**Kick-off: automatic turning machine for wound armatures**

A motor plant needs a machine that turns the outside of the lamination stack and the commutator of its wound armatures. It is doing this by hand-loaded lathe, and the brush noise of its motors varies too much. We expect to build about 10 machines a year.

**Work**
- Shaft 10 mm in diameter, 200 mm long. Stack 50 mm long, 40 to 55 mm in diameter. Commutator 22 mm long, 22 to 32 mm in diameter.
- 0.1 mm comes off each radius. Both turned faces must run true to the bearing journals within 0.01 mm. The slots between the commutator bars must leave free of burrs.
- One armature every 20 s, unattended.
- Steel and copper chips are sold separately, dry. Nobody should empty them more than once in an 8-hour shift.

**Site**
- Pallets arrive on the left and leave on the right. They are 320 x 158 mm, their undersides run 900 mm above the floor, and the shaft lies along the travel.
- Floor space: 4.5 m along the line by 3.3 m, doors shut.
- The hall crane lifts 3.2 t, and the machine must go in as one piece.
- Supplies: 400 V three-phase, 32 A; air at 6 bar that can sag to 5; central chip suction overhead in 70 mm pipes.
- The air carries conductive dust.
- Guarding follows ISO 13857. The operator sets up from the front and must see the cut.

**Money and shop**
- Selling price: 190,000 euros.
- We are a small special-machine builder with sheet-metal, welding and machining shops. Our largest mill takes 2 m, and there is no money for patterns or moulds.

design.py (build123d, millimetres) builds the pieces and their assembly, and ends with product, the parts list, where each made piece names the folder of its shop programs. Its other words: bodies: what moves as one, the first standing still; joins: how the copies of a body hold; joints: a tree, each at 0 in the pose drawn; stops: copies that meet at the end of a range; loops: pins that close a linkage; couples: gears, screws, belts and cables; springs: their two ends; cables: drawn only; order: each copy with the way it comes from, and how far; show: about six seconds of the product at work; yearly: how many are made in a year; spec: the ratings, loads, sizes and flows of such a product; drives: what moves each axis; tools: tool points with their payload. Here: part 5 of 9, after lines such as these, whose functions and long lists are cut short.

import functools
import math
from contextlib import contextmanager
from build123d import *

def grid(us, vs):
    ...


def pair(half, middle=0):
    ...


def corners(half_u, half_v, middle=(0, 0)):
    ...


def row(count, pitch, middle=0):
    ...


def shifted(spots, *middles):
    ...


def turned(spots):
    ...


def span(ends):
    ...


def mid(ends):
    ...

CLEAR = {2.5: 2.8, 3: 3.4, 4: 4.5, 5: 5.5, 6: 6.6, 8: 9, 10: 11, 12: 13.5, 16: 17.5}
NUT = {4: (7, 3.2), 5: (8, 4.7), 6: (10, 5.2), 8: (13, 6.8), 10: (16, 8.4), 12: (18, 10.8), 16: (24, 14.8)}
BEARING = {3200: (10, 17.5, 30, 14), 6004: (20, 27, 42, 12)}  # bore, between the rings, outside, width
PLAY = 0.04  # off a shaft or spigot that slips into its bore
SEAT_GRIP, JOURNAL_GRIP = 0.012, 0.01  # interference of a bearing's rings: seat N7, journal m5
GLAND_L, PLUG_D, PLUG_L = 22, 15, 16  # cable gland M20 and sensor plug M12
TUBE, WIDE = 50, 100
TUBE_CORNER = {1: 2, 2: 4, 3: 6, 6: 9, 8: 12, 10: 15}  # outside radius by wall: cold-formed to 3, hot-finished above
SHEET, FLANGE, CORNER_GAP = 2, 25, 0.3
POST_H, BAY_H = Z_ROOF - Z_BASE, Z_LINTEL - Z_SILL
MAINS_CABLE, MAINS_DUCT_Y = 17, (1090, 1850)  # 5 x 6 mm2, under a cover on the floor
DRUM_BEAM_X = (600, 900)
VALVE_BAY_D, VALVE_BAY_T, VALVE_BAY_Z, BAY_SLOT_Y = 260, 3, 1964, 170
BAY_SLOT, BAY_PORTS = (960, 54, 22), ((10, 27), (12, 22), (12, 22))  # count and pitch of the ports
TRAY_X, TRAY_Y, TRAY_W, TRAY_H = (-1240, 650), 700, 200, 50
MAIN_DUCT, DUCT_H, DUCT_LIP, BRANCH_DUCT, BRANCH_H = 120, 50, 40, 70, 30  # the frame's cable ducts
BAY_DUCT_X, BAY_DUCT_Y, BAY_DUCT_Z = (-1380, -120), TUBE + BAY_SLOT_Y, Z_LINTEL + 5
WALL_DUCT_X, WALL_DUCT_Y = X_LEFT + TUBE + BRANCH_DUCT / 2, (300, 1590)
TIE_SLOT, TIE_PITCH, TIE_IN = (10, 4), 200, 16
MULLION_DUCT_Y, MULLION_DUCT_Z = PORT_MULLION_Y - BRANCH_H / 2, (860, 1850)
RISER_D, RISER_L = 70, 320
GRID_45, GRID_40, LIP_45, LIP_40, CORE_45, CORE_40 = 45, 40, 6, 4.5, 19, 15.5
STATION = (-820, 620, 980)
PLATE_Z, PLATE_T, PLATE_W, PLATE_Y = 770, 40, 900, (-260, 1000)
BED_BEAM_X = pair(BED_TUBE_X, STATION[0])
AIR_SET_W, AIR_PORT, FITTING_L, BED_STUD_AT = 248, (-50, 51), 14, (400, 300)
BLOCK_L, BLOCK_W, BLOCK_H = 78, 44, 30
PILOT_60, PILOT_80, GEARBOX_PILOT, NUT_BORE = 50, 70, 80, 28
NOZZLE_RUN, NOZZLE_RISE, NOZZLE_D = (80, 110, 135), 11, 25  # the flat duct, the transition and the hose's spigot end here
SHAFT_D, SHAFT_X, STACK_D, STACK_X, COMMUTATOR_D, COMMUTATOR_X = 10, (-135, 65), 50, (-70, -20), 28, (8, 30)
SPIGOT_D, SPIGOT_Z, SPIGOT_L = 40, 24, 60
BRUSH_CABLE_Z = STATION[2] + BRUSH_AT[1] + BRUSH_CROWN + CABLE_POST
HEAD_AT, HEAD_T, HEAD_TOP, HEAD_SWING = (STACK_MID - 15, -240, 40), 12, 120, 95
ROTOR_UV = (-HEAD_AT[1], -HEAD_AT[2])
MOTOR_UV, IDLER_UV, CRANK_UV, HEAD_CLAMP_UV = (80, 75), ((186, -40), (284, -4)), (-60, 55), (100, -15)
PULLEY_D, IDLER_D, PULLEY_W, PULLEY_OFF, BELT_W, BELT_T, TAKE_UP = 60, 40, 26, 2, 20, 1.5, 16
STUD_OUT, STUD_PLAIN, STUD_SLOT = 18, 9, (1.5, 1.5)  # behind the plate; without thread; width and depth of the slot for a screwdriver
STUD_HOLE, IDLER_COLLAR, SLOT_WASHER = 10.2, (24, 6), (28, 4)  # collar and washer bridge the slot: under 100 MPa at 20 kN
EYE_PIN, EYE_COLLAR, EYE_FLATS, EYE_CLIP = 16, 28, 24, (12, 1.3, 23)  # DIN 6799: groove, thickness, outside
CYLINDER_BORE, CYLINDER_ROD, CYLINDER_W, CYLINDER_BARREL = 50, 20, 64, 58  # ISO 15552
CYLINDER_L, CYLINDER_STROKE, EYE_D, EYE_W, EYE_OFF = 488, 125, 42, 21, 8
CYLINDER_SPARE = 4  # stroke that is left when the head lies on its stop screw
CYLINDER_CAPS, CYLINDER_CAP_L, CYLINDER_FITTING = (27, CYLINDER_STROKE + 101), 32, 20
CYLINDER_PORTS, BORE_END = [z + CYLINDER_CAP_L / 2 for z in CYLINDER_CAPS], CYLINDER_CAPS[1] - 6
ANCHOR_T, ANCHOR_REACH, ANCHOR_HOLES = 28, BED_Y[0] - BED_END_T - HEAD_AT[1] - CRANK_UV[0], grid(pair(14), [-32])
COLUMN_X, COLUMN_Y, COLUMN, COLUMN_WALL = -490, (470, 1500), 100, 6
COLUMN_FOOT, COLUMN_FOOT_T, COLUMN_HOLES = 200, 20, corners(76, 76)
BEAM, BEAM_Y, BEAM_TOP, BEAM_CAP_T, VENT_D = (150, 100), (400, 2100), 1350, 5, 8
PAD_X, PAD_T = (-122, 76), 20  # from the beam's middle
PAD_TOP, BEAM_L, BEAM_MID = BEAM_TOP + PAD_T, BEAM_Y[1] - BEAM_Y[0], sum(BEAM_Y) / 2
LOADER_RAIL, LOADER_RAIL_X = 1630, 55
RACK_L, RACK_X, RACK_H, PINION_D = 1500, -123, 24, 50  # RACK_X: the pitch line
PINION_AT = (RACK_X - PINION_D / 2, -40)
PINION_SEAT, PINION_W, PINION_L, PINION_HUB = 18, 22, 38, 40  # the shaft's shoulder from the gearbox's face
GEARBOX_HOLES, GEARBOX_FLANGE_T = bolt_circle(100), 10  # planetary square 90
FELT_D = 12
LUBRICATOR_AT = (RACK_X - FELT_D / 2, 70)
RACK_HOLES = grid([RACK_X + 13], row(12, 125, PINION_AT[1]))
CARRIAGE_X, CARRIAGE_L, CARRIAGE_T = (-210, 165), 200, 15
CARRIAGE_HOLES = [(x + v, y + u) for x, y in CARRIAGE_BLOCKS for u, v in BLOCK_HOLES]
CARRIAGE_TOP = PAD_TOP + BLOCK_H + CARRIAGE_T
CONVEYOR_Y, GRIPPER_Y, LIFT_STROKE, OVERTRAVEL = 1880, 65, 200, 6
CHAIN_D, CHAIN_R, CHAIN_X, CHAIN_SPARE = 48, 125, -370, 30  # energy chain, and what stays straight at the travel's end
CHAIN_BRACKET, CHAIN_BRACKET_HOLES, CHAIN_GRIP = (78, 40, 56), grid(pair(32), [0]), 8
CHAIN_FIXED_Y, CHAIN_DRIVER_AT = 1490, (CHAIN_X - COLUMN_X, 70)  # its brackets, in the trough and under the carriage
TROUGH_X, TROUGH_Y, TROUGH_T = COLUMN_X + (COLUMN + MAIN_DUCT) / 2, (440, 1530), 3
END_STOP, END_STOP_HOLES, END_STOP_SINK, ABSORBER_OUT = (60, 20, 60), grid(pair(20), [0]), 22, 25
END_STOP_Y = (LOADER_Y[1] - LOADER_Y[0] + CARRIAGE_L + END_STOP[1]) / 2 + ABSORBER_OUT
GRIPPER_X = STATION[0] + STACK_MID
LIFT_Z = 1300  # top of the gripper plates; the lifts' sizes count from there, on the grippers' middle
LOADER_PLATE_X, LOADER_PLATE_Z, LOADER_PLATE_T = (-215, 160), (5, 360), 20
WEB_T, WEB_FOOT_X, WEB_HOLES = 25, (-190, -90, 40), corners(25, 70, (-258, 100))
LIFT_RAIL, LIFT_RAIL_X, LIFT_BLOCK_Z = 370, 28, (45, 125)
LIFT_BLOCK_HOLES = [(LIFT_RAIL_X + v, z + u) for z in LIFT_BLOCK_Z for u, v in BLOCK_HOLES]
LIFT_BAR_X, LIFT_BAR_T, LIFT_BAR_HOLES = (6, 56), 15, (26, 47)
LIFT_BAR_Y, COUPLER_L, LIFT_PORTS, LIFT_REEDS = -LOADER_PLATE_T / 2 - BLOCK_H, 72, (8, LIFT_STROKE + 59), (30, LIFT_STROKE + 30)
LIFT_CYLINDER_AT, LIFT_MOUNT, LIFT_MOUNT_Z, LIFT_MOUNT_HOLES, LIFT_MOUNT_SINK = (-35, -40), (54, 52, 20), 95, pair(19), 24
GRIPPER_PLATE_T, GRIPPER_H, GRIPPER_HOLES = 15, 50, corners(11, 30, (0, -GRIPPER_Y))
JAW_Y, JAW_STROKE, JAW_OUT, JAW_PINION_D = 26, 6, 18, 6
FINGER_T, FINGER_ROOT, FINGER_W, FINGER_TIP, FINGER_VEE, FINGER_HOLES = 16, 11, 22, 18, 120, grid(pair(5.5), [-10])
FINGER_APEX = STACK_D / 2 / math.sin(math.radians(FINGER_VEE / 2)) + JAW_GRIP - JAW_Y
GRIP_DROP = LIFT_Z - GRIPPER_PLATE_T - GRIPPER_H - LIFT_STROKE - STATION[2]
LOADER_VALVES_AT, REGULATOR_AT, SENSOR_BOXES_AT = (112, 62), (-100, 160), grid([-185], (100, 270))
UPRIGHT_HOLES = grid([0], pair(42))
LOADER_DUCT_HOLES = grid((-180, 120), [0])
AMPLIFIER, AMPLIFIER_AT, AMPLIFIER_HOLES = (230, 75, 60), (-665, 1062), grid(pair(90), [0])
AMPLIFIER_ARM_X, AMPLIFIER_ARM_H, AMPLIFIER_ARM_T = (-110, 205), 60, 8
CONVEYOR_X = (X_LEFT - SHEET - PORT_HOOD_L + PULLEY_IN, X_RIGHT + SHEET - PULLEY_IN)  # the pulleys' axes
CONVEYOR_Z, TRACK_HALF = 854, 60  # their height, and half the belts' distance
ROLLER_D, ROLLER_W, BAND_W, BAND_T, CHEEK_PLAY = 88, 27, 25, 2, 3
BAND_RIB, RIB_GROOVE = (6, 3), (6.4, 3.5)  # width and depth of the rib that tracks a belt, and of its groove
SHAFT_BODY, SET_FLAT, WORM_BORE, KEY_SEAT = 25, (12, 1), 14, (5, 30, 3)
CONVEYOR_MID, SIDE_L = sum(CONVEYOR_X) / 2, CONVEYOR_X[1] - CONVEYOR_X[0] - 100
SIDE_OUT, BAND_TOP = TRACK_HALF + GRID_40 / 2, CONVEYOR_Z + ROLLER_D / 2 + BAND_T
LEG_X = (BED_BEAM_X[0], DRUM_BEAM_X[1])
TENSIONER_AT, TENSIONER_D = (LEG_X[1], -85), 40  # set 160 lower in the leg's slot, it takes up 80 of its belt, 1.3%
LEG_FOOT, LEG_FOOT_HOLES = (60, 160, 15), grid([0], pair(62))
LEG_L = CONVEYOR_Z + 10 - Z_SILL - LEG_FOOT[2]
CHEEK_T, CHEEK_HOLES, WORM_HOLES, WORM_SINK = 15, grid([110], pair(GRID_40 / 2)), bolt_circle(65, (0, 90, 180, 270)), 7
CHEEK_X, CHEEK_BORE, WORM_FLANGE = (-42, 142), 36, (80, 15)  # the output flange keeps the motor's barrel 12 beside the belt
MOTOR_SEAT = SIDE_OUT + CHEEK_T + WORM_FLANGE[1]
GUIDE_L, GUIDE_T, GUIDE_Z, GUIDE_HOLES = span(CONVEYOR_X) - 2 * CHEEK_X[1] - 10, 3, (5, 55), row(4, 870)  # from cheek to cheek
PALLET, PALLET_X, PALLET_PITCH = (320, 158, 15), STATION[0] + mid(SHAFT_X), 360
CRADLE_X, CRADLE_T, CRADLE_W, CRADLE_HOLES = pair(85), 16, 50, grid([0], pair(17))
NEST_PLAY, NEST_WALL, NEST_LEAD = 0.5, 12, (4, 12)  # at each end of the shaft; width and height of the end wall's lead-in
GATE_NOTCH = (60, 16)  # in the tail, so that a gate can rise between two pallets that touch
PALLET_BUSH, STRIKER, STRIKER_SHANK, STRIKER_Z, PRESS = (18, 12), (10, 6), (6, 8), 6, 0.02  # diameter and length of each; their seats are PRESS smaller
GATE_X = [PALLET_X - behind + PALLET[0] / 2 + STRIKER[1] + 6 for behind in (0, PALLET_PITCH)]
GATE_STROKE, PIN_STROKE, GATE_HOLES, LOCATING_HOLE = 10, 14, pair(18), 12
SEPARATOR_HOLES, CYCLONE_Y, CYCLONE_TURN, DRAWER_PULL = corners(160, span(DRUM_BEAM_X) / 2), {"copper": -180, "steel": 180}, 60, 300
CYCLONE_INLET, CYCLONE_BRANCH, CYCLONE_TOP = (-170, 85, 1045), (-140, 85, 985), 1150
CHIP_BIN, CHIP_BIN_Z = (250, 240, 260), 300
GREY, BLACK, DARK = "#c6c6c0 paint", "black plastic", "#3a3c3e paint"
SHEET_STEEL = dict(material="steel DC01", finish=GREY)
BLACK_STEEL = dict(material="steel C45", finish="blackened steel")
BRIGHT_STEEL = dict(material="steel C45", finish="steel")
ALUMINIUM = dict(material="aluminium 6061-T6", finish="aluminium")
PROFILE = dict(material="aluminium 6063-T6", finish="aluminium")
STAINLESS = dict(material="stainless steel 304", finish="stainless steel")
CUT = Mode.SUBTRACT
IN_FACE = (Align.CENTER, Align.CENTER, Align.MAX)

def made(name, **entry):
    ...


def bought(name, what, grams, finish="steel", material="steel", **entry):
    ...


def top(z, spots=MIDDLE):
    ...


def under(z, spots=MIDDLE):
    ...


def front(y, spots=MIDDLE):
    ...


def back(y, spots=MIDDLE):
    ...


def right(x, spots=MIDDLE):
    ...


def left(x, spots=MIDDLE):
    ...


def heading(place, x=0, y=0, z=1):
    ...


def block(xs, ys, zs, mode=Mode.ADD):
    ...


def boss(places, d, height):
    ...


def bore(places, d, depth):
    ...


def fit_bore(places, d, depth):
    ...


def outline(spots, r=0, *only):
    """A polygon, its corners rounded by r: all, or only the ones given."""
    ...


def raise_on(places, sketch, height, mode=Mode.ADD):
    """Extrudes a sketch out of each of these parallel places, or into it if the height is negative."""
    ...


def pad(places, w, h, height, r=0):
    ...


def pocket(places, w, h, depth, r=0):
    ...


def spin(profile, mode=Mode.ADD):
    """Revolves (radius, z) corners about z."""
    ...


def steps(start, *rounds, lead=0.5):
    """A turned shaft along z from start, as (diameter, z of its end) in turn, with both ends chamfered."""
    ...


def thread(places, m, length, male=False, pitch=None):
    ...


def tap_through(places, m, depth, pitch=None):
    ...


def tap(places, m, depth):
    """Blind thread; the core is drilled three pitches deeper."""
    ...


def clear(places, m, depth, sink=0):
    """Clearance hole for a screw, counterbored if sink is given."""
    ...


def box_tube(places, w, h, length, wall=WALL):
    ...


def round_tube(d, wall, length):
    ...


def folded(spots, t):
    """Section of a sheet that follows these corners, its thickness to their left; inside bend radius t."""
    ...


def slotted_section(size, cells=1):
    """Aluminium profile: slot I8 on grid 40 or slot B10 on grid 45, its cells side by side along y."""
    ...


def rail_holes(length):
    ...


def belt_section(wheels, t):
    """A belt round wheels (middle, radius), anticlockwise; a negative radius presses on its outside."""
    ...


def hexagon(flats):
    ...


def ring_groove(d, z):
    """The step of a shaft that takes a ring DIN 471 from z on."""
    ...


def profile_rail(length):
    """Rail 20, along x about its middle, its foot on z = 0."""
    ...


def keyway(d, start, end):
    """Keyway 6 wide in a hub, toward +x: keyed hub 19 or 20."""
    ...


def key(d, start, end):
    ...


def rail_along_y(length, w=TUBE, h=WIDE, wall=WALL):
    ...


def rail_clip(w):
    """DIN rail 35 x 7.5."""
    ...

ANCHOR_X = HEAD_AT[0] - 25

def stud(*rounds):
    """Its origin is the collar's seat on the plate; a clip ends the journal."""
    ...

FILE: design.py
@made("Cylinder stud", **BRIGHT_STEEL)
def make_cylinder_stud():
    d, end = EYE_PIN - PLAY, EYE_OFF + EYE_W + 0.2
    with BuildPart() as p:
        stud((EYE_COLLAR, EYE_OFF), (d, end), (EYE_CLIP[0], end + EYE_CLIP[1] + 0.05), (d, end + 4.5))
        pocket(top(EYE_OFF, grid(pair(EYE_FLATS), [0])), EYE_FLATS, EYE_COLLAR, EYE_OFF)  # spanner flats
    return p.part

@bought("Drive belt", "endless flat belt 20 x 1.5, 625 inside, elastic, 50 N at 1%", 25, "black rubber", "rubber NBR")
def make_drive_belt():
    wheels = [(MOTOR_UV, PULLEY_D / 2), (IDLER_UV[0], IDLER_D / 2), (ROTOR_UV, -STACK_D / 2), (IDLER_UV[1], IDLER_D / 2)]
    with BuildPart() as p:
        raise_on(top(0), belt_section(wheels, BELT_T), BELT_W)
    return p.part


@made("Cylinder anchor", **BLACK_STEEL)
def make_cylinder_anchor():
    """Its origin is the stud's axis on the lug's right face."""
    with BuildPart() as p:
        block((-ANCHOR_T, 0), (-16, ANCHOR_REACH), (-16, 16))
        block((-50, 0), (ANCHOR_REACH - 14, ANCHOR_REACH), (-46, 16))
        bore(right(0), STUD_HOLE, STUD_PLAIN + 1)
        tap_through(right(-STUD_PLAIN - 1), 10, ANCHOR_T - STUD_PLAIN - 1)
        clear(front(ANCHOR_REACH - 14, shifted(ANCHOR_HOLES, (ANCHOR_X - HEAD_AT[0], 0))), 8, 14)
    return p.part


HEAD_CYLINDER = "air cylinder ISO 15552, 50 x 125, cushioned, with swivel flange, rod eye, pilot check and reed switches"


@bought("Head cylinder", HEAD_CYLINDER, 1600, "aluminium", "aluminium")
def make_head_cylinder():
    """Along z from its pin, which runs along x."""
    with BuildPart() as p:
        boss(right(-EYE_W / 2), EYE_D, EYE_W)
        block(pair(EYE_W / 2), pair(EYE_D / 2), (0, CYLINDER_CAPS[0]))
        pad(top(CYLINDER_CAPS[0]) + top(CYLINDER_CAPS[1]), CYLINDER_W, CYLINDER_W, CYLINDER_CAP_L, 7)
        pad(top(CYLINDER_CAPS[0]), CYLINDER_BARREL, CYLINDER_BARREL, span(CYLINDER_CAPS), 13)
        boss(top(CYLINDER_CAPS[1] + CYLINDER_CAP_L), 40, 28)
        boss(front(-CYLINDER_W / 2, grid([0], CYLINDER_PORTS)), 17, CYLINDER_FITTING)  # push-in fittings G1/4
        bore(right(EYE_W / 2), EYE_PIN, EYE_W)
        bore(under(BORE_END), CYLINDER_ROD + 0.1, 70)
        bore(top(BORE_END), CYLINDER_BORE, CYLINDER_STROKE + 20)
    return p.part


@bought("Head rod", HEAD_CYLINDER, 950)
def make_head_rod():
    piston = BORE_END - CYLINDER_SPARE
    with BuildPart() as p:
        steps(piston - 20, (CYLINDER_BORE - 0.1, piston), (CYLINDER_ROD, CYLINDER_L - 72), (27, CYLINDER_L - 26))
        block(pair(EYE_W / 2 - 3), pair(11), (CYLINDER_L - 28, CYLINDER_L))
        boss(right(-EYE_W / 2, [(0, CYLINDER_L)]), EYE_D, EYE_W)
        bore(right(EYE_W / 2, [(0, CYLINDER_L)]), EYE_PIN, EYE_W)
    return p.part


# ================================================================ loader
LOADER_PAINT = dict(material="mild steel S235", finish="#8b8f8e paint")


@made("Column", **LOADER_PAINT)
def make_column():
    with BuildPart() as p:
        box_tube(top(0), COLUMN, COLUMN, BEAM_TOP - BEAM[1] - PLATE_Z - COLUMN_FOOT_T, COLUMN_WALL)
        bore(back(COLUMN / 2, [(0, COLUMN)]), VENT_D, COLUMN_WALL)  # vent for stress relieving
        tap_through(front(-COLUMN / 2, [(0, BRUSH_CABLE_Z - PLATE_Z - COLUMN_FOOT_T)]), 6, COLUMN_WALL)  # for a cable clamp
    return p.part


@made("Column foot", **LOADER_PAINT)
def make_column_foot():
    with BuildPart() as p:
        pad(top(0), COLUMN_FOOT, COLUMN_FOOT, COLUMN_FOOT_T, 10)
        clear(top(COLUMN_FOOT_T, COLUMN_HOLES), 12, COLUMN_FOOT_T)
    return p.part


@made("Loader beam", **LOADER_PAINT)
def make_loader_beam():
    with BuildPart() as p:
        rail_along_y(BEAM_L, *BEAM, COLUMN_WALL)
    return p.part


@made("Beam pad", **LOADER_PAINT)
def make_beam_pad():
    with BuildPart() as p:
        block(PAD_X, pair(BEAM_L / 2), (-PAD_T, 0))
        tap(top(0, grid(pair(LOADER_RAIL_X), rail_holes(LOADER_RAIL))), 5, 13)  # rail bed 20
        tap(top(0, RACK_HOLES), 6, 13)
        tap_through(top(0, shifted(END_STOP_HOLES, *grid([0], pair(END_STOP_Y)))), 8, PAD_T)
    return p.part


@bought("Loader rail", "linear guide rail 20 x 1630", 3600)
def make_loader_rail():
    return profile_rail(LOADER_RAIL)


RACK_SET = "rack and pinion set, module 2, 1500 long, 25 teeth"


@bought("Rack", RACK_SET, 6100, "blackened steel")
def make_rack():
    with BuildPart() as p:
        block((RACK_X + 0.1, RACK_X + 22), pair(RACK_L / 2, PINION_AT[1]), (0, RACK_H))
        clear(top(RACK_H, RACK_HOLES), 6, RACK_H, 9)
    return p.part


@bought("Pinion", RACK_SET, 400)
def make_pinion():
    with BuildPart() as p:
        steps(0, (PINION_D, PINION_W), (PINION_HUB, PINION_L))
        bore(under(0), 20, PINION_L)
        keyway(20, 0, PINION_L)
        tap_through(back(PINION_HUB / 2, [(0, (PINION_W + PINION_L) / 2)]), 6, 11)
    return p.part


@bought("Rack lubricator", "automatic lubricator, 60 ml, with a felt wiper for racks, M16 x 1.5", 160, "#c9a227 plastic", "PA6")
def make_rack_lubricator():
    with BuildPart() as p:
        steps(PAD_TOP + 3 - CARRIAGE_TOP, (FELT_D, -CARRIAGE_T), (16, 0), (24, 10), (45, 75), lead=2)
        thread(top(0), 16, CARRIAGE_T, male=True, pitch=1.5)
    return p.part


LOADER_MOTOR = "servo motor 80, 750 W, 2.4 N m, multi-turn absolute encoder, one-cable connection, with planetary gearbox 90 square, 5:1"


@bought("Loader motor case", LOADER_MOTOR, 5000, "#9c3a2c paint", "aluminium")
def make_loader_motor_case():
    with BuildPart() as p:
        boss(top(0), GEARBOX_PILOT - PLAY, 3)
        pad(under(0), 90, 90, GEARBOX_FLANGE_T, 8)
        boss(under(0), 80, 60)
        pad(under(-60), 84, 84, 34, 6)
        pad(under(-94), 80, 80, 140, 10)
        pad(right(40, [(0, -214)]), 22, 22, 16, 3)
        bore(top(3), 20.1, 33)
        clear(top(0, GEARBOX_HOLES), 6, GEARBOX_FLANGE_T)  # planetary square 90
    return p.part


@bought("Loader motor shaft", LOADER_MOTOR, 175)
def make_loader_motor_shaft():
    end = PINION_SEAT + PINION_L
    with BuildPart() as p:
        steps(-30, (20, 4), (25, PINION_SEAT), (20, end), ring_groove(20, end), (20, end + 4))
        key(20, PINION_SEAT, end - 2)
    return p.part


@made("End stop", **BLACK_STEEL)
def make_end_stop():
    with BuildPart() as p:
        pad(top(0), *END_STOP)
        clear(top(END_STOP[2], END_STOP_HOLES), 8, END_STOP[2], END_STOP_SINK)
        tap_through(front(-END_STOP[1] / 2, [(0, BLOCK_H + CARRIAGE_T / 2)]), 20, END_STOP[1], 1.5)
    return p.part


@bought("Shock absorber", "shock absorber M20 x 1.5, stroke 15, 58 J, with lock nut", 150, "blackened steel")
def make_shock_absorber():
    """The loader brings 46 J at full speed."""
    with BuildPart() as p:
        steps(-63, (20, 10), (6, ABSORBER_OUT))
        raise_on(top(0), hexagon(27), 6)
        thread(top(0), 20, 63, male=True, pitch=1.5)
    return p.part


@made("Loader carriage", **ALUMINIUM)
def make_loader_carriage():
    with BuildPart() as p:
        block(CARRIAGE_X, pair(CARRIAGE_L / 2), (-CARRIAGE_T, 0))
        clear(top(0, CARRIAGE_HOLES), 5, CARRIAGE_T, 6)
        fit_bore(top(0, [PINION_AT]), GEARBOX_PILOT, 4.5)  # planetary square 90 mount
        bore(top(0, [PINION_AT]), 58, CARRIAGE_T)  # the motor lifts out with its pinion
        tap_through(top(0, shifted(GEARBOX_HOLES, PINION_AT)), 6, CARRIAGE_T)
        tap_through(top(0, [LUBRICATOR_AT]), 16, CARRIAGE_T, 1.5)
        clear(under(-CARRIAGE_T, grid(WEB_FOOT_X, [(LOADER_PLATE_T + WEB_T) / 2])), 8, CARRIAGE_T, 8)
        tap_through(top(0, shifted(CHAIN_BRACKET_HOLES, CHAIN_DRIVER_AT)), 6, CARRIAGE_T)
    return p.part


@made("Loader web", **ALUMINIUM)
def make_loader_web():
    """Stands on the carriage and laps the loader plate; x counts from the beam's middle."""
    with BuildPart() as p:
        raise_on(top(0), outline([(-298, 0), (60, 0), (60, 35), (-210, 195), (-298, 195)]), -WEB_T)
        tap(front(0, grid(WEB_FOOT_X, [-WEB_T / 2])), 8, 26)
        clear(under(-WEB_T, WEB_HOLES), 8, WEB_T)
    return p.part


def both_lifts(spots):
    return spots + [(-x, z) for x, z in spots]


@made("Loader plate", **ALUMINIUM)
def make_loader_plate():
    face = LOADER_PLATE_T / 2
    with BuildPart() as p:
        block(LOADER_PLATE_X, pair(face), LOADER_PLATE_Z)
        clear(back(face, LIFT_BLOCK_HOLES) + front(-face, [(-x, z) for x, z in LIFT_BLOCK_HOLES]), 5, LOADER_PLATE_T, 7)
        tap_through(front(-face, both_lifts([(LIFT_CYLINDER_AT[0] + dx, LIFT_MOUNT_Z) for dx in LIFT_MOUNT_HOLES])), 6, LOADER_PLATE_T)
        tap_through(front(-face, shifted(WEB_HOLES, (COLUMN_X - GRIPPER_X, CARRIAGE_TOP - LIFT_Z))), 8, LOADER_PLATE_T)
        tap(front(-face, shifted(UPRIGHT_HOLES, LOADER_VALVES_AT, REGULATOR_AT, *SENSOR_BOXES_AT)), 5, 12)
        tap(top(LOADER_PLATE_Z[1], LOADER_DUCT_HOLES), 5, 12)
    return p.part


@bought("Loader valves", "valve terminal with four 5/2 valves, 24 V, and pilot checks", 620, "#a9aaa2 plastic", "aluminium")
def make_loader_valves():
    with BuildPart() as p:
        pad(top(0), 84, 100, 6, 3)
        pad(top(6), 84, 70, 20)
        pad(top(26, grid(row(4, 20), [0])), 18, 70, 28, 2)
        boss(front(-35, grid(row(4, 20), [18])), 11, 14)
        clear(top(6, UPRIGHT_HOLES), 5, 6)
    return p.part


@bought("Grip regulator", "pressure regulator G1/8 with gauge 40, 0 to 10 bar", 230, "#d0d0cc plastic", "aluminium")
def make_grip_regulator():
    with BuildPart() as p:
        pad(top(0), 30, 100, 6, 3)
        pad(top(6), 42, 42, 40, 4)
        boss(back(21, [(0, 30)]), 28, 14)
        boss(left(-21, [(0, 22)]) + right(21, [(0, 22)]), 12, FITTING_L)  # push-in elbows G1/8
        boss(top(46), 44, 18)
        bore(top(64), 38, 2)
        clear(top(6, UPRIGHT_HOLES), 5, 6)
    return p.part


@bought("Sensor box", "sensor distribution box 24 V, six M12 sockets", 190, "#2f3336 plastic", "PA6")
def make_sensor_box():
    with BuildPart() as p:
        pad(top(0), 50, 100, 6, 4)
        pad(top(6), 50, 70, 16, 4)
        boss(top(22, grid(pair(12), row(3, 22))), 15, 26)
        clear(top(6, UPRIGHT_HOLES), 5, 6)
    return p.part


@bought("Loader duct", "wiring duct 36 x 90 x 375", 210, "#26262c plastic", "PVC")
def make_loader_duct():
    with BuildPart() as p:
        block(LOADER_PLATE_X, pair(18), (0, 90))
        block(LOADER_PLATE_X, pair(16), (2, 90), CUT)
        pocket(top(90, grid(row(12, 30, mid(LOADER_PLATE_X)), [0])), 7, 36, 70)
        clear(top(2, LOADER_DUCT_HOLES), 5, 2)
    return p.part


@made("Lift bar", **ALUMINIUM)
def make_lift_bar():
    with BuildPart() as p:
        block(LIFT_BAR_X, (-LIFT_BAR_T, 0), (0, LIFT_RAIL))
        tap_through(back(0, [(LIFT_RAIL_X, z + LIFT_RAIL / 2) for z in rail_holes(LIFT_RAIL)]), 5, LIFT_BAR_T)
        tap(under(0, grid(LIFT_BAR_HOLES, [-LIFT_BAR_T / 2])), 6, 18)
    return p.part


@made("Gripper plate", **ALUMINIUM)
def make_gripper_plate():
    with BuildPart() as p:
        block((-52, LIFT_BAR_X[1]), (-GRIPPER_Y - 40, -20), (-GRIPPER_PLATE_T, 0))
        clear(top(0, GRIPPER_HOLES), 5, GRIPPER_PLATE_T, 7)
        clear(under(-GRIPPER_PLATE_T, grid(LIFT_BAR_HOLES, [LIFT_BAR_Y - LIFT_BAR_T / 2])), 6, GRIPPER_PLATE_T, 6)
        tap_through(top(0, [LIFT_CYLINDER_AT]), 10, GRIPPER_PLATE_T, 1.25)
    return p.part


@made("Cylinder mount", **ALUMINIUM)
def make_cylinder_mount():
    """Its origin is the middle of its seat on the loader plate."""
    w, reach, h = LIFT_MOUNT
    with BuildPart() as p:
        block(pair(w / 2), (-reach, 0), pair(h / 2))
        tap_through(top(h / 2, [(0, LIFT_CYLINDER_AT[1] + LOADER_PLATE_T / 2)]), 22, h, 1.5)  # nose of mini cylinder 25
        clear(front(-reach, grid(LIFT_MOUNT_HOLES, [0])), 6, reach, LIFT_MOUNT_SINK)
    return p.part


LIFT_CYLINDER = "air cylinder ISO 6432, 25 x 200, cushioned, with reed switches"


@bought("Lift cylinder", LIFT_CYLINDER, 330, "stainless steel")
def make_lift_cylinder():
    """Its origin is the nose's shoulder; the rod points down."""
    with BuildPart() as p:
        steps(-20, (22, 0), (32, 16), (27, LIFT_STROKE + 50), (32, LIFT_STROKE + 68))
        thread(top(0), 22, 20, male=True, pitch=1.5)
        bore(under(-20), 10.1, 45)
        bore(under(20), 25, LIFT_STROKE + 20)
        boss(front(-14, grid([0], LIFT_PORTS)), 12, 2 + FITTING_L / 2)  # speed controls G1/8
    return p.part


@bought("Lift rod", LIFT_CYLINDER, 170)
def make_lift_rod():
    with BuildPart() as p:
        steps(-50, (10, LIFT_STROKE + 20), (24.9, LIFT_STROKE + 40))
        thread(under(-50), 10, 22, male=True, pitch=1.25)
    return p.part


@bought("Rod coupler", "self-aligning rod coupler M10 x 1.25, with its lock nut", 195, "zinc steel")
def make_rod_coupler():
    with BuildPart() as p:
        steps(-14, (10, 0), (17, 20), (29, 46), (18, COUPLER_L))
        thread(top(0), 10, 14, male=True, pitch=1.25)
        raise_on(top(COUPLER_L), hexagon(NUT[10][0]), 5)
        tap_through(top(COUPLER_L + 5), 10, 27, 1.25)
    return p.part


GRIPPER = "parallel gripper, air cylinder 25 with holding spring, jaws geared by rack and pinion, 6 a jaw, 140 N, with a two-point magnetic switch"


@bought("Gripper", GRIPPER, 380, "#4b4e52 paint", "aluminium")
def make_gripper():
    """Its origin is the middle of the jaws' face."""
    with BuildPart() as p:
        pad(top(0), 36, 76, GRIPPER_H, 3)
        ways = grid([0], pair(JAW_Y - 9 - JAW_STROKE / 2))
        pocket(under(0, ways), 14.1, 18 + JAW_STROKE, 5)
        pocket(under(4.95, ways), 24.1, 18 + JAW_STROKE, 8.1)
        pocket(under(4.95), 14.4, 6, 8.1)
        bore(under(13), 4, 10)
        bore(under(23), 6.2, 3.1)
        tap_through(top(GRIPPER_H, shifted(GRIPPER_HOLES, (0, GRIPPER_Y))), 5, 12)
    return p.part


@bought("Gripper jaw", GRIPPER, 45)
def make_gripper_jaw():
    with BuildPart() as p:
        block(pair(12), (JAW_Y - 18, JAW_Y), (5, 13))
        block((3.1, 7), (-3, JAW_Y), (5, 13))  # rack
        block((-7.2, 3.1), (0, JAW_Y - 10), (5, 13), CUT)
        block(pair(7), (JAW_Y - 18, JAW_Y), (-1, 5))
        block(pair(FINGER_W / 2), (JAW_Y - 18, JAW_Y), (-JAW_OUT, -1))
        tap_through(back(JAW_Y, FINGER_HOLES), 4, 12)
    return p.part


@bought("Gripper pinion", GRIPPER, 3)
def make_gripper_pinion():
    with BuildPart() as p:
        steps(5.5, (JAW_PINION_D, 13), (4 - PLAY, 23.05), (6, 26.05))
    return p.part


def finger(stock=0):
    """Its origin is on the jaw's face, level with the gripper's; stock stays on the vee's flanks for the grinder."""
    flank = math.radians(FINGER_VEE / 2)
    apex = FINGER_APEX - stock / math.sin(flank)
    mouth, tip, neck = apex * math.tan(flank), -GRIP_DROP - FINGER_TIP, (FINGER_ROOT, -JAW_OUT - 2)
    face = [(0, -2), (0, mouth - GRIP_DROP), (apex, -GRIP_DROP), (0, -mouth - GRIP_DROP), (0, tip)]
    with BuildPart() as p:
        raise_on(right(-FINGER_W / 2), outline(face + [(8, tip), (FINGER_T, tip + 12), (FINGER_T, neck[1] - 12), neck, (FINGER_ROOT, -2)], 8, neck), FINGER_W)
        bore(right(FINGER_W / 2, [(FINGER_APEX - 4, -GRIP_DROP)]), 10, FINGER_W)  # run-out for the grinding wheel
        clear(back(FINGER_ROOT, FINGER_HOLES), 4, FINGER_ROOT)
    return p.part


@made("Finger", material="tool steel O1", finish="blackened steel")
def make_finger():
    return finger()


@made("Amplifier arm", **LOADER_PAINT)
def make_amplifier_arm():
    """Its origin is the middle of the amplifier's seat."""
    with BuildPart() as p:
        pad(under(0, [(mid(AMPLIFIER_ARM_X), 0)]), span(AMPLIFIER_ARM_X), AMPLIFIER_ARM_H, AMPLIFIER_ARM_T, 5)
        tap_through(top(0, AMPLIFIER_HOLES), 5, AMPLIFIER_ARM_T)
    return p.part


AMPLIFIER_PLUGS = right(AMPLIFIER[0] / 2, [(0, 15)]) + front(-AMPLIFIER[1] / 2, grid((70, 90), [30]))  # supply, and one for each gauge


@bought("Gauge amplifier", "two-channel amplifier for laser sensors, 24 V", 800, "#b9b29c paint", "aluminium")
def make_gauge_amplifier():
    with BuildPart() as p:
        pad(top(0), *AMPLIFIER, 5)
        boss(AMPLIFIER_PLUGS, PLUG_D, PLUG_L)
        clear(top(AMPLIFIER[2], AMPLIFIER_HOLES), 5, AMPLIFIER[2], AMPLIFIER[2] - 8)
    return p.part


# ================================================================ conveyor
SIDE_HOLES = [*grid(LEG_X, [-20]), *[(x + dx, -20) for x in (*GATE_X, PALLET_X) for dx in GATE_HOLES]]


@made("Conveyor side", **PROFILE)
def make_conveyor_side():
    with BuildPart() as p:
        raise_on(right(-SIDE_L / 2), slotted_section(GRID_40, 2), SIDE_L)
        ties = [(x, v) for u, v in CHEEK_HOLES for x in pair(span(CONVEYOR_X) / 2 - u)]
        clear(front(-GRID_40 / 2, shifted(SIDE_HOLES, (-CONVEYOR_MID, 0)) + ties), 8, GRID_40)
    return p.part


@made("Conveyor tie", **PROFILE)
def make_conveyor_tie():
    """Spaces the two sides at each end; the cheeks' screws go into its cores."""
    inside = TRACK_HALF - GRID_40 / 2
    with BuildPart() as p:
        raise_on(top(-inside), slotted_section(GRID_40, 2), 2 * inside)
        cores = grid([0], pair(GRID_40 / 2))
        tap_through(under(-inside, cores) + top(inside, cores), 8, 26)
    return p.part


@made("Conveyor leg", **PROFILE)
def make_conveyor_leg():
    with BuildPart() as p:
        raise_on(top(0), slotted_section(GRID_40, 2), LEG_L)
        tap_through(under(0, grid([0], pair(GRID_40 / 2))), 8, 26)
    return p.part


@made("Leg foot", **ALUMINIUM)
def make_leg_foot():
    with BuildPart() as p:
        pad(top(0), *LEG_FOOT)
        clear(top(LEG_FOOT[2], LEG_FOOT_HOLES), 8, LEG_FOOT[2])
        clear(under(0, grid([0], pair(GRID_40 / 2))), 8, LEG_FOOT[2], 8.5)
    return p.part


@made("Pallet guide", **STAINLESS)
def make_pallet_guide():
    with BuildPart() as p:
        pad(top(0, [(0, mid(GUIDE_Z))]), GUIDE_L, span(GUIDE_Z), GUIDE_T, 8)
        clear(top(GUIDE_T, grid(GUIDE_HOLES, [GRID_40 / 2])), 8, GUIDE_T)
    return p.part


@made("Conveyor cheek", **ALUMINIUM)
def make_conveyor_cheek():
    """Its origin is the shaft's axis on its inner face; the tail lies toward +x. It is as high as the guides, and leads the pallet on to the port."""
    with BuildPart() as p:
        pad(top(0, [(mid(CHEEK_X), 0)]), span(CHEEK_X), 2 * GUIDE_Z[1], CHEEK_T, 8)
        bore(under(0), CHEEK_BORE, CHEEK_T)
        fit_bore(under(0), BEARING[6004][2] - SEAT_GRIP, BEARING[6004][3])  # housing seat 6004
        pocket(top(CHEEK_T, CHEEK_HOLES), CLEAR[8] + CHEEK_PLAY, CLEAR[8], CHEEK_T, 4.4)  # slots to square the shaft
        clear(under(0, WORM_HOLES), 6, CHEEK_T, WORM_SINK)  # worm box 030 drive
    return p.part


def conveyor_shaft(*drive_end):
    with BuildPart() as p:
        steps(-SIDE_OUT - 12, (20 + JOURNAL_GRIP, -SIDE_OUT), (SHAFT_BODY - PLAY, SIDE_OUT), (20 + JOURNAL_GRIP, SIDE_OUT + 12), *drive_end)
        pocket(right(SHAFT_BODY / 2, grid([0], pair(TRACK_HALF))), SHAFT_BODY, *SET_FLAT)  # flats for the set screws
        if drive_end:
            pocket(right(WORM_BORE / 2, [(0, MOTOR_SEAT + 32)]), *KEY_SEAT, 2.4)  # keyed shaft 14
            tap(top(drive_end[-1][1]), 5, 16)
    return p.part


@made("Return shaft", **BRIGHT_STEEL)
def make_return_shaft():
    return conveyor_shaft()


@made("Drive shaft", **BRIGHT_STEEL)
def make_drive_shaft():
    return conveyor_shaft((18, MOTOR_SEAT), (WORM_BORE - PLAY, MOTOR_SEAT + 59))


@bought("Shaft key", "parallel key 5 x 5 x 30", 6)
def make_shaft_key():
    with BuildPart() as p:
        pad(top(0), 5.02, 30, 5, 2.4)
    return p.part


@bought("End washer", "shaft end washer 5.3 x 22 x 2", 6, "zinc steel")
def make_end_washer():
    with BuildPart() as p:
        round_tube(22, (22 - 5.3) / 2, 2)
    return p.part


def grooved_roller(d):
    lands = pair(RIB_GROOVE[0] / 2, ROLLER_W / 2)
    steps(0, (d, lands[0]), (d - 2 * RIB_GROOVE[1], lands[1]), (d, ROLLER_W))


@made("Conveyor pulley", **ALUMINIUM)
def make_conveyor_pulley():
    with BuildPart() as p:
        grooved_roller(ROLLER_D)
        fit_bore(top(ROLLER_W), SHAFT_BODY, ROLLER_W)
        tap_through(right(ROLLER_D / 2, [(0, ROLLER_W / 2)]), 8, ROLLER_D / 2 - 11)
    return p.part


TENSIONER = "belt tension roller 40 x 27 with rib groove, on ball bearings and a stud M8"
TENSIONER_OFF = TRACK_HALF - ROLLER_W / 2 - GRID_40


@bought("Tension stud", TENSIONER, 60, "zinc steel")
def make_tension_stud():
    end = TENSIONER_OFF + ROLLER_W + 0.1
    with BuildPart() as p:
        steps(-11, (8, 0), (24, TENSIONER_OFF - 0.1), (12 - PLAY, end + 1))
        raise_on(top(end), hexagon(17), 6)
        thread(top(0), 8, 11, male=True)
    return p.part


@bought("Tension roller", TENSIONER, 90, "aluminium", "aluminium")
def make_tension_roller():
    with BuildPart() as p:
        grooved_roller(TENSIONER_D)
        bore(under(0), 12, ROLLER_W)
    return p.part


@bought("Wear strip", "clip-in slide strip 25 x 4 for slot 8, grooved for the belt's rib, 2924 long", 345, BLACK, "UHMW-PE")
def make_wear_strip():
    """Carries a belt's upper run, and so the pallet, 4 above the decks."""
    t = ROLLER_D / 2 - GRID_40
    half = [(4.5, -LIP_40 - 1.5), (4.5, -LIP_40), (4.05, -LIP_40), (4.05, 0), (BAND_W / 2, 0), (BAND_W / 2, t)]
    with BuildPart() as p:
        raise_on(right(-SIDE_L / 2), outline(half + [(-u, v) for u, v in half[::-1]]), SIDE_L)
        pocket(top(t), SIDE_L, *RIB_GROOVE)
    return p.part


@bought("Conveyor belt", "endless conveyor belt 25 x 2, antistatic, with tracking rib 6 x 3", 520, "#3f8a3a rubber", "rubber PU")
def make_conveyor_belt():
    wheels = [((CONVEYOR_X[0], 0), ROLLER_D), (TENSIONER_AT, TENSIONER_D), ((CONVEYOR_X[1], 0), ROLLER_D)]
    with BuildPart() as p:
        for w, t, inward in ((BAND_W, BAND_T, 0), (*BAND_RIB, BAND_RIB[1])):
            raise_on(top(-w / 2), belt_section([((x - CONVEYOR_MID, z), d / 2 - inward) for (x, z), d in wheels], t), w)
    return p.part


CONVEYOR_MOTOR = "worm gear motor 030 with output flange 80, 400 V 90 W, 30:1, 46 rpm, 12 N m"


@bought("Conveyor motor", CONVEYOR_MOTOR, 4100, "#5d7690 paint", "aluminium")
def make_conveyor_motor():
    """Its origin is the hollow shaft's axis on the box's face, behind the flange; the motor hangs toward -y."""
    with BuildPart() as p:
        pad(top(0, [(8, 0)]), 97, 81, 58, 8)
        boss(front(-40, [(30, 29)]), 56, 12)
        boss(front(-52, [(30, 29)]), 80, 16)
        boss(front(-68, [(30, 29)]), 108, 165)
        pad(right(76, [(-130, 29)]), 70, 70, 40, 6)
        raise_on(front(-165, [(96, 29)]), hexagon(24), GLAND_L)  # cable gland M20
        boss(under(0), *WORM_FLANGE)
        bore(under(-WORM_FLANGE[1]), CHEEK_BORE, WORM_FLANGE[1])
        bore(under(0), 25.1, 58)
        tap_through(under(-WORM_FLANGE[1], WORM_HOLES), 6, 11)
    return p.part


@bought("Conveyor motor shaft", CONVEYOR_MOTOR, 200)
def make_conveyor_motor_shaft():
    with BuildPart() as p:
        round_tube(25, 5.5, 60)
        block((0, 9.3), pair(2.52), (0, 60), CUT)
    return p.part


@made("Pallet", **ALUMINIUM)
def make_pallet():
    seat, depth = STRIKER_SHANK[0] - PRESS, STRIKER_SHANK[1] + 4
    with BuildPart() as p:
        pad(top(0), *PALLET, 12)
        bore(under(0), PALLET_BUSH[0] - PRESS, PALLET[2])
        bore(right(PALLET[0] / 2, [(0, STRIKER_Z)]), seat, depth)
        with Locations(*right(PALLET[0] / 2 - depth, [(0, STRIKER_Z)])):
            Cone(0, seat / 2, 0.3 * seat, align=IN_FACE, mode=CUT)  # the drill's point
        pocket(under(0, [(-PALLET[0] / 2, 0)]), 2 * GATE_NOTCH[0], GATE_NOTCH[1], PALLET[2], 7)
        clear(under(0, shifted(CRADLE_HOLES, *grid(CRADLE_X, [0]))), 6, PALLET[2], 8)
    return p.part


@bought("Locating bush", "press-fit bush DIN 179 A, 12 x 18 x 12, hardened to 62 HRC", 13)
def make_locating_bush():
    """Its rounded mouth, at z = 0, takes the locating pin."""
    d, length = PALLET_BUSH
    with BuildPart() as p:
        round_tube(d, (d - LOCATING_HOLE) / 2, length)
        fillet(p.edges().filter_by(GeomType.CIRCLE).group_by(Axis.Z)[0].sort_by(SortBy.RADIUS)[0], 2)
    return p.part


@bought("Striker", "rest button DIN 6321, head 10 x 6, shank 6, hardened", 5)
def make_striker():
    """The gates stop the pallet by it."""
    with BuildPart() as p:
        steps(-STRIKER_SHANK[1], (STRIKER_SHANK[0], 0), STRIKER)
    return p.part


NEST_END = span(SHAFT_X) / 2 + NEST_PLAY - CRADLE_X[1]


@made("Cradle", material="acetal (POM)", finish=BLACK)
def make_cradle():
    """A vee and, toward +x, a wall with a lead-in that locates the shaft's end."""
    axis, outside = STATION[2] - BAND_TOP - PALLET[2], round(NEST_END + NEST_WALL)
    apex, rim, knee = axis - SHAFT_D / math.sqrt(2), axis + 2, axis + 10
    crown = knee + NEST_LEAD[1]
    side = [(-CRADLE_T / 2, 0), (outside, 0), (outside, crown), (NEST_END + NEST_LEAD[0], crown), (NEST_END, knee), (NEST_END, rim), (-CRADLE_T / 2, rim)]
    with BuildPart() as p:
        raise_on(front(CRADLE_W / 2), outline(side), CRADLE_W)
        raise_on(right(NEST_END), outline([(0, apex), (rim - apex, rim), (apex - rim, rim)], 4.2, (0, apex)), -NEST_END - CRADLE_T / 2, CUT)
        tap(under(0, CRADLE_HOLES), 6, 20)
    return p.part


def short_cylinder(stroke):
    """Fits between the conveyor's sides; z = 0 is level with the pulleys' axes."""
    with BuildPart() as p:
        block(pair(28), pair(TRACK_HALF - GRID_40 / 2), (-45, 30))
        bore(top(30), 12.1, 12)
        bore(top(20), 20, stroke + 8)
        boss(under(-45, grid([0], pair(20))), 12, FITTING_L)  # push-in fittings G1/8
        sides = grid(GATE_HOLES, [-20])
        tap_through(front(GRID_40 / 2 - TRACK_HALF, sides) + back(TRACK_HALF - GRID_40 / 2, sides), 8, 18)
    return p.part


def plunger(reach, d):
    with BuildPart() as p:
        steps(12, (19.9, 20), (d, BAND_TOP - CONVEYOR_Z + reach), lead=1.5)
    return p.part


GATE, LOCATOR = "pallet stop gate, air cylinder 20 x 10, with proximity switch", "pallet locating unit, air cylinder 20 x 14, with proximity switch"


@bought("Gate cylinder", GATE, 600, "aluminium", "aluminium")
def make_gate_cylinder():
    return short_cylinder(GATE_STROKE)


@bought("Gate plunger", GATE, 50)
def make_gate_plunger():
    return plunger(GATE_STROKE - 2, 12)


@bought("Locator cylinder", LOCATOR, 600, "aluminium", "aluminium")
def make_locator_cylinder():
    return short_cylinder(PIN_STROKE)


@bought("Locator pin", LOCATOR, 50)
def make_locator_pin():
    return plunger(PIN_STROKE - 2, 12 - PLAY)


# ================================================================ suction, valve bay and cable ways
SEPARATOR = "twin cyclone separator on a stand, inlets 40 and 25, outlets 70, with two sealed and latched drawers of 15 l"


def cyclone():
    (x, y, z), lid = CYCLONE_INLET, CHIP_BIN_Z + CHIP_BIN[2]
    branch = [CYCLONE_BRANCH[:2]]
    with BuildPart() as p:
        spin([(0, lid), (45, lid), (45, 620), (110, 940), (110, 1090), (RISER_D / 2, 1090), (RISER_D / 2, CYCLONE_TOP), (0, CYCLONE_TOP)])
        boss(left(0, [(y, z)]), SPIGOT_D, -x)
        boss(under(z, branch), NOZZLE_D, z - CYCLONE_BRANCH[2])
        spin([(0, lid), (43, lid), (43, 620), (108, 940), (108, 1088), (RISER_D / 2 - 2, 1088), (RISER_D / 2 - 2, CYCLONE_TOP), (0, CYCLONE_TOP)], CUT)
        bore(left(x, [(y, z)]), SPIGOT_D - 4, -x)
        bore(top(z, branch), NOZZLE_D - 3, z - CYCLONE_BRANCH[2])
    return p.part


@bought("Chip separator", SEPARATOR, 40000, "#5d7690 paint")
def make_chip_separator():
    units, cone, (length, w, h) = grid([0], CYCLONE_Y.values()), cyclone(), CHIP_BIN
    with BuildPart() as p:
        pad(top(0), 360, 680, 5, 20)
        pad(top(5, corners(115, 323)), 30, 30, CHIP_BIN_Z + h - 5)
        pad(top(CHIP_BIN_Z - 5), length + 20, 680, 20)
        pocket(top(CHIP_BIN_Z + 15, shifted(units, (10, 0))), length + 20, w + 1, 15)
        pad(top(CHIP_BIN_Z + h), length + 20, 680, 5)
        bore(under(CHIP_BIN_Z + h, units), 88, 5)
        with Locations(*top(0, units)):
            add(cone, rotation=(0, 0, CYCLONE_TURN))
        clear(top(5, SEPARATOR_HOLES), 8, 5)
    return p.part


@bought("Chip bin", SEPARATOR, 3500, "#5d7690 paint")
def make_chip_bin():
    """Holds a shift's chips, 15 kg of steel at most, is drawn into the aisle, and carried out through the sliding door."""
    length, w, h = CHIP_BIN
    with BuildPart() as p:
        pad(top(0), length, w, h - 0.1, 12)
        pocket(top(h), length - 3, w - 3, h - 1.5, 10.5)
        pad(right(length / 2, [(0, h - 60)]), 140, 16, 45, 6)
        pocket(top(h, [(length / 2 + 16, 0)]), 32, 110, h)
    return p.part

def folded_duct(w, h, length, lip=None, t=SHEET):
    """A channel along x about its middle, its back on z = 0; lip: a lower wall toward -y."""
    raise_on(right(-length / 2), folded([(-w / 2, lip or h), (-w / 2, 0), (w / 2, 0), (w / 2, h)], t), length)


def upright_duct(w, h, length):
    """Pairs of slots in its back take the cable ties."""
    folded_duct(w, h, length)
    pocket(top(SHEET, grid(row(length // TIE_PITCH, TIE_PITCH), pair(w / 2 - TIE_IN))), *TIE_SLOT, SHEET, 1)


@made("Bay duct", **SHEET_STEEL)
def make_bay_duct():
    """Hangs by its rear wall under the valve bay's slot; the lines are laid in over its front lip."""
    with BuildPart() as p:
        folded_duct(MAIN_DUCT, VALVE_BAY_Z - BAY_DUCT_Z, span(BAY_DUCT_X), DUCT_LIP)
    return p.part


@made("Drop duct", **SHEET_STEEL)
def make_drop_duct():
    with BuildPart() as p:
        upright_duct(MAIN_DUCT, DUCT_H, BAY_H + WIDE)
    return p.part


@made("Wall duct", **SHEET_STEEL)
def make_wall_duct():
    with BuildPart() as p:
        folded_duct(BRANCH_DUCT, BRANCH_H, span(WALL_DUCT_Y))
    return p.part


@made("Mullion duct", **SHEET_STEEL)
def make_mullion_duct():
    with BuildPart() as p:
        upright_duct(BRANCH_DUCT, BRANCH_H, span(MULLION_DUCT_Z))
    return p.part


@made("Mains duct", **SHEET_STEEL)
def make_mains_duct():
    """Covers the supply cable in the service aisle."""
    with BuildPart() as p:
        folded_duct(BRANCH_DUCT, BRANCH_H, span(MAINS_DUCT_Y))
    return p.part


@made("Chain trough", **LOADER_PAINT)
def make_chain_trough():
    """Carries the lower run of the energy chain; x points to the back."""
    with BuildPart() as p:
        folded_duct(MAIN_DUCT, DUCT_H, span(TROUGH_Y), t=TROUGH_T)
        tap_through(top(TROUGH_T, shifted(turned(CHAIN_BRACKET_HOLES), (CHAIN_FIXED_Y - mid(TROUGH_Y), TROUGH_X - CHAIN_X))), 6, TROUGH_T)
    return p.part


@made("Beam cap", **LOADER_PAINT)
def make_beam_cap():
    """Keeps the section of the loader's beam square under the overhung lifts."""
    with BuildPart() as p:
        pad(top(0), BEAM[0] - COLUMN_WALL, BEAM[1] - COLUMN_WALL, BEAM_CAP_T, TUBE_CORNER[COLUMN_WALL] - COLUMN_WALL / 2)
        bore(top(BEAM_CAP_T), VENT_D, BEAM_CAP_T)
    return p.part


@bought("Chain bracket", "end bracket with strain relief for enclosed energy chain 48", 90, BLACK, "PA6-GF30")
def make_chain_bracket():
    w, length, h = CHAIN_BRACKET
    with BuildPart() as p:
        pad(top(0), w, length, h, 4)
        bore(front(-length / 2, [(0, CHAIN_D / 2)]), CHAIN_D, length)
        block(pair(0.4 * CHAIN_D), pair(length / 2), (0, CHAIN_D / 2), CUT)
        clear(top(h, CHAIN_BRACKET_HOLES), 6, h, h - CHAIN_GRIP)
    return p.part


TRAY_HOLES = grid((*BED_BEAM_X, DRUM_BEAM_X[0]), [0])


@bought("Cable tray", "cable tray 200 x 50 x 1890", 6500, "zinc steel")
def make_cable_tray():
    with BuildPart() as p:
        raise_on(right(TRAY_X[0]), folded([(-TRAY_W / 2, TRAY_H), (-TRAY_W / 2, 0), (TRAY_W / 2, 0), (TRAY_W / 2, TRAY_H)], 1.5), span(TRAY_X))
        clear(top(1.5, TRAY_HOLES), 8, 1.5)
    return p.part


def bay_unit(count, pitch):
    with BuildPart() as p:
        pad(top(3), 280, 90, 31)
        rail_clip(280)
        pad(top(34, grid(row(count, pitch), [8])), pitch - 3, 74, 36, 2)
        boss(front(-45, grid(row(count, pitch), [21])), 13, 18)
    return p.part


@bought("Valve terminal", "valve terminal with twelve places, 5/2 valves, 24 V, field bus", 2700, "#a9aaa2 plastic", "aluminium")
def make_valve_terminal():
    return bay_unit(*BAY_PORTS[1])


@bought("Input station", "remote I/O module 24 V with field bus controller and M12 connectors", 1100, "#8b9094 plastic", "PA6")
def make_input_station():
    return bay_unit(*BAY_PORTS[0])


# ================================================================ layout
# Each module is laid out in the order in which it is built: put() gives a copy its place, body, joins and step.
PLACES, EARTH_POINTS, CABLE_GRIPS, OILED, BODIES, JOINS, ORDER = {}, {}, {}, {}, {"frame": []}, [], []
JOINTS, STOPS, LOOPS, COUPLES, DRIVES, SPRINGS, CABLES, TOOLS = ([] for _ in range(8))
_steps = [ORDER]
UP, DOWN, FRONT, BACK, LEFT, RIGHT = [0, 0, 1], [0, 0, -1], [0, -1, 0], [0, 1, 0], [-1, 0, 0], [1, 0, 0]
HALF_TURN, QUARTER = Rot(0, 0, 180), Rot(0, 0, 90)
INSIDE = under(-SHEET)[0]  # from a sheet's face to its back


def copies(name, shape):
    return [place * shape for place in PLACES[name]]


def on(base, places):
    return [base * place for place in places]


def copy(piece, place, body="frame", **joins):
    PLACES.setdefault(piece, []).append(place)
    name = f"{piece}-{len(PLACES[piece])}"
    BODIES.setdefault(body, []).append(name)
    for kind, others in joins.items():
        JOINS.extend([name, other, kind] for other in ([others] if isinstance(others, str) else others))
    return name


def step(names, way, travel=60):
    _steps[-1].append({"put": names, **(way if isinstance(way, dict) else {"from": way, "travel": travel})})
    return names


def put(piece, place, body="frame", way=None, travel=60, **joins):
    """One copy; it comes in along its place's z unless a way is given."""
    return step([copy(piece, place, body, **joins)], way or heading(place), travel)[0]


def put_all(piece, places, body="frame", way=None, travel=60, **joins):
    return step([copy(piece, place, body, **joins) for place in places], way or heading(places[0]), travel)


@contextmanager
def aside(name, way, travel=100):
    """What is put inside is built aside, and goes in as one."""
    _steps.append([])
    yield
    built = _steps.pop()
    _steps[-1].append({"group": name, "steps": built})
    step(["@" + name], way, travel)
